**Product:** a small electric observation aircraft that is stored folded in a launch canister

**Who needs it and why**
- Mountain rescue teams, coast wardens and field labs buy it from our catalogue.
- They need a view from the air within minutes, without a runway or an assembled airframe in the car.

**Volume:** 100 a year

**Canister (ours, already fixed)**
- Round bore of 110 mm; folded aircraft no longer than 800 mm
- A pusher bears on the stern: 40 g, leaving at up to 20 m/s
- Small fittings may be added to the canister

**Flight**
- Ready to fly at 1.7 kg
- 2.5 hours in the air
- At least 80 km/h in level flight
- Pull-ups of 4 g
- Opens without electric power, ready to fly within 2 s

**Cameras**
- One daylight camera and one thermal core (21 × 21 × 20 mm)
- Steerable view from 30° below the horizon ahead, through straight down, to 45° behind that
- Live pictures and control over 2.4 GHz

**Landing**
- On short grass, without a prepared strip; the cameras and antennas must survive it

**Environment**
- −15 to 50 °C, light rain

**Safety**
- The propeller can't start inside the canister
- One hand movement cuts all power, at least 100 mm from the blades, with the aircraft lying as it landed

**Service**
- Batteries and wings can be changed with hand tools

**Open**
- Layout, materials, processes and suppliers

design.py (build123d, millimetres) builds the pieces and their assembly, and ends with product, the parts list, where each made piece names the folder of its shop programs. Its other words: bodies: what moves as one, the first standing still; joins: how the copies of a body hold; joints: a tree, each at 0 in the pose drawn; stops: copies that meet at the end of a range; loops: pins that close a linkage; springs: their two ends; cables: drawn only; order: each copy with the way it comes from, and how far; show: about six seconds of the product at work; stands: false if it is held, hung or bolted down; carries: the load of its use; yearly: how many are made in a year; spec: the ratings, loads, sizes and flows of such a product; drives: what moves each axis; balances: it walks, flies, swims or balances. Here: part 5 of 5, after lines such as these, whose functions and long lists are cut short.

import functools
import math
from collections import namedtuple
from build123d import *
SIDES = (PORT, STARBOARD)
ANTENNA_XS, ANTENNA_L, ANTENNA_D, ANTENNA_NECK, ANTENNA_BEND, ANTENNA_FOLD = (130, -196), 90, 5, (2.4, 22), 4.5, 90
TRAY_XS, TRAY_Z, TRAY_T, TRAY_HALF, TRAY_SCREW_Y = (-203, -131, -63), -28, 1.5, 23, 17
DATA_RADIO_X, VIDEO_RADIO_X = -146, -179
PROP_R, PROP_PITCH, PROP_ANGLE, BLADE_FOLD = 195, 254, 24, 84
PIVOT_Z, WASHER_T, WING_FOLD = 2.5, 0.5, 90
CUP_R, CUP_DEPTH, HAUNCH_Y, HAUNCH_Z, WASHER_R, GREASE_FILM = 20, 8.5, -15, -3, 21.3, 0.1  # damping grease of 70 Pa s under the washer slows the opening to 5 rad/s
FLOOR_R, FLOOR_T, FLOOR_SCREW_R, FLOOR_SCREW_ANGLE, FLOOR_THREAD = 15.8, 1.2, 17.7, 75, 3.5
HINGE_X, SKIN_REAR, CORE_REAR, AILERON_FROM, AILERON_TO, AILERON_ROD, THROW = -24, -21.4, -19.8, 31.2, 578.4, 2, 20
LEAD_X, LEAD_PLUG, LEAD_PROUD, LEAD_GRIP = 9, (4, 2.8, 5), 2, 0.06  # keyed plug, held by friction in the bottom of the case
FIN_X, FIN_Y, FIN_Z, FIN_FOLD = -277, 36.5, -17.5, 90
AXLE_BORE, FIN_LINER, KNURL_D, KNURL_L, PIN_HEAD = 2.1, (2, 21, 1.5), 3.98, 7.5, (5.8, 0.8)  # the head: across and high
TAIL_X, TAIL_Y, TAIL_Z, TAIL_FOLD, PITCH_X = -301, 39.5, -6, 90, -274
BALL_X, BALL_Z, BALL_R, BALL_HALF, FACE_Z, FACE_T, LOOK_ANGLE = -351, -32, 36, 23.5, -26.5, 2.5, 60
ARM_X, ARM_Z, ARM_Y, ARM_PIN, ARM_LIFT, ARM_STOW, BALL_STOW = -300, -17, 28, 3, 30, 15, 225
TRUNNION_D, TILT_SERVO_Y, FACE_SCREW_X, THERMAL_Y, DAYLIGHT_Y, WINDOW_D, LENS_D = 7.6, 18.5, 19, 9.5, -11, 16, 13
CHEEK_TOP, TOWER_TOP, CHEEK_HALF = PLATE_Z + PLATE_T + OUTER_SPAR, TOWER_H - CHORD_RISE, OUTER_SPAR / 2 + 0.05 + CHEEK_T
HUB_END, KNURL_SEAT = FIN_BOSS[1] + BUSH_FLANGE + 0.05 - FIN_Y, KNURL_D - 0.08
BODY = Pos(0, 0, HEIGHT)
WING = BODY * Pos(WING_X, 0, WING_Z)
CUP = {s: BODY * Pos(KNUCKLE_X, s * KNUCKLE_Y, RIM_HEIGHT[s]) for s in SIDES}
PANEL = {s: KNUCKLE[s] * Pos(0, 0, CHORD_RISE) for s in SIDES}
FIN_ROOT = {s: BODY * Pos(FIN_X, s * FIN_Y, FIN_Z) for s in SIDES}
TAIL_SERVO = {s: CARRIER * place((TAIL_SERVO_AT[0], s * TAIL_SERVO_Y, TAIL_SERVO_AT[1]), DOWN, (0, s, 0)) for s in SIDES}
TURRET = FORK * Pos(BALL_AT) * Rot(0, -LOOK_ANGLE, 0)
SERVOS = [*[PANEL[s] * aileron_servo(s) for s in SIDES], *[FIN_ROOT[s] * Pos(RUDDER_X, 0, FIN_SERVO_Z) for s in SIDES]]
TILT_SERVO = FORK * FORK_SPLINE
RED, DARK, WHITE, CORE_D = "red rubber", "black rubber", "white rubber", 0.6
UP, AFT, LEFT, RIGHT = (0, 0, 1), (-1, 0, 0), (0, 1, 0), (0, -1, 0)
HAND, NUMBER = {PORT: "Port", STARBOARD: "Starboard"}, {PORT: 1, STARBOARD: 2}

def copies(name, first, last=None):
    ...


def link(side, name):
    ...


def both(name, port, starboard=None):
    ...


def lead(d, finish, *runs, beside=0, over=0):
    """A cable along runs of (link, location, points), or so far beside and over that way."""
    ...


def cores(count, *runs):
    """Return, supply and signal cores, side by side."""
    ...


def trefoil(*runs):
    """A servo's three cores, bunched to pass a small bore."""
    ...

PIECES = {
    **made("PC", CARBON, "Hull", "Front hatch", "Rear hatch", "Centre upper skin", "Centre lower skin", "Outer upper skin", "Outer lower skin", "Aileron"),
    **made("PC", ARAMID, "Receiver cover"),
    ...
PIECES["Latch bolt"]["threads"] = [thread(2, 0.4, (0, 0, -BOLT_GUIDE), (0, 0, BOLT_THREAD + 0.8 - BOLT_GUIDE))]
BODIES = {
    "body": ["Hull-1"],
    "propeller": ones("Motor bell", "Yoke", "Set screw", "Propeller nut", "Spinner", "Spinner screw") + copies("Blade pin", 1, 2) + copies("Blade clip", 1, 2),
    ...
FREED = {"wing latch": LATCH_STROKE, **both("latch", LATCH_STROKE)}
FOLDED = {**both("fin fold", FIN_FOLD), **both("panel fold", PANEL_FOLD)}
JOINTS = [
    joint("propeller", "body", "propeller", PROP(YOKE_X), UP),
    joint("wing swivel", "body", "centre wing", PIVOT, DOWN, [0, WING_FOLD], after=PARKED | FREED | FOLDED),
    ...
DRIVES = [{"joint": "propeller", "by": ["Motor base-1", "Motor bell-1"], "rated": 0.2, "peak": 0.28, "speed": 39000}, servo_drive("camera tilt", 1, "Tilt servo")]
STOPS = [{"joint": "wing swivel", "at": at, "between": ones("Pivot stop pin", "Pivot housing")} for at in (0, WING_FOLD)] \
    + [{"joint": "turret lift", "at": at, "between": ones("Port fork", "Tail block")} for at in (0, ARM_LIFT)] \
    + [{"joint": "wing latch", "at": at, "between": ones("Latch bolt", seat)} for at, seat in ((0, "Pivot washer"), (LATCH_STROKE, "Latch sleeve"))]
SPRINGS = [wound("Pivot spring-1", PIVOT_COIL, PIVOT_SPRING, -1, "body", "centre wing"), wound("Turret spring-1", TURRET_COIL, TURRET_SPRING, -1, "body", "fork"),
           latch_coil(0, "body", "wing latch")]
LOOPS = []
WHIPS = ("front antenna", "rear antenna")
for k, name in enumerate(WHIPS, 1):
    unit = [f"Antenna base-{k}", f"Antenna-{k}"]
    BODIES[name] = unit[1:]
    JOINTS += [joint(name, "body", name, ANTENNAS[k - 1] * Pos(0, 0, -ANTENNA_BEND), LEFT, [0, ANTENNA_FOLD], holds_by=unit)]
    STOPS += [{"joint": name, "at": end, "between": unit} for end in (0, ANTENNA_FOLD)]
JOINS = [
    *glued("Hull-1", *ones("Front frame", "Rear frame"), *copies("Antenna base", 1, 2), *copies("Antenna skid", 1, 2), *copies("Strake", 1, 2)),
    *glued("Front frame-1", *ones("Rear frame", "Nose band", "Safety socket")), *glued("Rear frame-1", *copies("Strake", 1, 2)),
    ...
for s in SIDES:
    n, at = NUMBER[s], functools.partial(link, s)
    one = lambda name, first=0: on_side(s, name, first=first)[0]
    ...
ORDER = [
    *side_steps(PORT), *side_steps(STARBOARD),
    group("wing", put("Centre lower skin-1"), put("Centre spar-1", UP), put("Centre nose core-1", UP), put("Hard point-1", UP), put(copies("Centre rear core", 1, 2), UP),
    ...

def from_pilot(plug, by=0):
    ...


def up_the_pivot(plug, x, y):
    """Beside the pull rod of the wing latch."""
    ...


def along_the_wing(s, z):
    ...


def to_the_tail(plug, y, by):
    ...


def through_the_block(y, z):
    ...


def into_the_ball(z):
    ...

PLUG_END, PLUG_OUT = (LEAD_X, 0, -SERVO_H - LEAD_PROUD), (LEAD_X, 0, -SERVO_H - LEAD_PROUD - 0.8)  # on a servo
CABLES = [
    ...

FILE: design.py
    *cores(3, *into_the_ball(0.8), ("ball", TURRET, (0, -12, 2), (0, -6, LEAD_X - 1)), ("ball", TILT_SERVO, PLUG_OUT, PLUG_END)),
    *cores(5, *into_the_ball(0), ("ball", TURRET, (3, -12, 0), (7, 0, 0), (7, THERMAL_Y, FACE_Z + 21.4))),
    *cores(3, *into_the_ball(-0.8), ("ball", TURRET, (0, -15, -1.2), (0, DAYLIGHT_Y, FACE_Z + 20.2))),
    *[core for x, by, top in ((DATA_RADIO_X, -1.5, 6), (VIDEO_RADIO_X, 1.5, 11))
      for core in cores(4, from_pilot("radios", by), ("body", BODY, (-122, 16 + by, -11), (x + 10, 14 + by, -12), (x, 12, TRAY_Z + TRAY_T + top)))],
    lead(1.4, DARK, ("body", BODY, (DATA_RADIO_X, 0, TRAY_Z + TRAY_T), (DATA_RADIO_X + 2, 0, -35), (TRAY_XS[1], 0, -41), (TRAY_XS[2], -4, -42), (-10, -7, -48.5), (15, 0, -49.8),
                     (120, 0, -49.6), (ANTENNA_XS[0] - 4.5, 0, -49.4))),
    lead(1.4, DARK, ("body", BODY, (VIDEO_RADIO_X, 0, TRAY_Z + TRAY_T), (VIDEO_RADIO_X - 2, 0, -34), (ANTENNA_XS[1] + 2, 0, -43), (ANTENNA_XS[1], 0, -49.4))),
]
for s in SIDES:
    CABLES += [
        *cores(3, *up_the_pivot(link(s, "aileron"), -1.3, s * 1.3), along_the_wing(s, 2.6), ("centre wing", WING, (3.5, s * 297.5, 0.4), (2, s * 303, -2.15), (-4, s * 312, -2.15)),
              ("centre wing", CUP[s], (0, 0, -CUP_DEPTH - FLOOR_T - 0.5)),
              (link(s, "panel"), PANEL[s], (0, 0, TOWER_TOP - 1), (-2.5, s * 0.8, TOWER_TOP + 0.6), (-10, s * 2.9, TOWER_TOP + 0.4), (-11.6, s * 3.4, 6), (-14.4, s * 4.2, 2.4)),
              (link(s, "panel"), SERVOS[NUMBER[s] - 1], PLUG_OUT, PLUG_END)),
        *trefoil(*to_the_tail(link(s, "tail"), s * 10, s * 2), through_the_block(s * 2.5, -20),
                 ("body", BODY, (FIN_X + 4, s * 3, FIN_Z), (FIN_X, s * 7, FIN_Z), (FIN_X, s * 10, FIN_Z)),
                 (link(s, "fin"), FIN_ROOT[s], (0, s * HUB_END, 0), (0, s * (HUB_END + KNURL_L), 0), (0, -s * 4.4, -1), (-1.5, -s * 2.2, -3.4), (-1, -s, -5.8), (1.6, 0, -5.6)),
                 (link(s, "fin"), SERVOS[NUMBER[s] + 1], PLUG_OUT, PLUG_END)),
        *cores(3, *to_the_tail(link(s, "tail"), s * 5, -s * 2), ("body", BODY, (-235, s * 2, -24), (-250, s * 1.2, -25), (-253.5, s * 0.9, -26)), ("body", TAIL_SERVO[s], PLUG_OUT, PLUG_END)),
    ]


def flying(turns, roll, pitch, look):
    surfaces = both("aileron", roll, -roll) | both("rudder", roll) | both("elevator", pitch)
    return {"move": {"propeller": 360 * turns - PROP_ANGLE, **surfaces, "camera tilt": look}, "seconds": 1, "steady": True}


LAID = dict.fromkeys(WHIPS, ANTENNA_FOLD)
# Folded, it fits a circle of 108, in a canister with a bore of 110
SHOW = [
    flying(2, THROW, THROW, LOOK_ANGLE), flying(4, -THROW, -THROW, 2 * LOOK_ANGLE), flying(6, 0, 0, BALL_STOW),
    {"move": {**both("blade fold", BLADE_FOLD), "turret lift": ARM_STOW, **LAID, **FREED}, "seconds": 0.5},
    {"move": FOLDED, "seconds": 1.5},
    {"move": {"wing swivel": WING_FOLD, **both("tail fold", TAIL_FOLD)}, "seconds": 1},
    {"move": {"wing swivel": 0, **both("tail fold", 0)}, "seconds": 0.6},
    {"move": dict.fromkeys(FOLDED, 0), "seconds": 0.8},
    {"move": {**both("blade fold", 0), "turret lift": 0, **dict.fromkeys(LAID | FREED, 0)}, "seconds": 0.4},
    flying(8, 0, 0, 0),
]

product = {
    "name": "Canister-launched observation aircraft",
    "yearly": 100,
    "pieces": PIECES,
    "bodies": BODIES,
    "joins": JOINS,
    "joints": JOINTS,
    "loops": LOOPS,
    "drives": DRIVES,
    "stops": STOPS,
    "springs": SPRINGS,
    "cables": CABLES,
    "order": ORDER,
    "show": SHOW,
    "balances": True,
    "stands": False,  # it has no undercarriage: its canister holds it until the launch, and it lands on its belly
    "carries": [{"on": copies("Outer spar", 1, 2), "newtons": 42, "way": list(UP)}],  # the outer panels' share of a pull-up at 4 g
    "spec": {"grams": 1700, "volts": 14.4, "run_hours": 2.5, "size": [None, 1810, None],
             "loads": [{"on": "Battery pack-1", "newtons": 235, "way": list(AFT)}]},  # both packs at a launch of 40 g, estimated
}
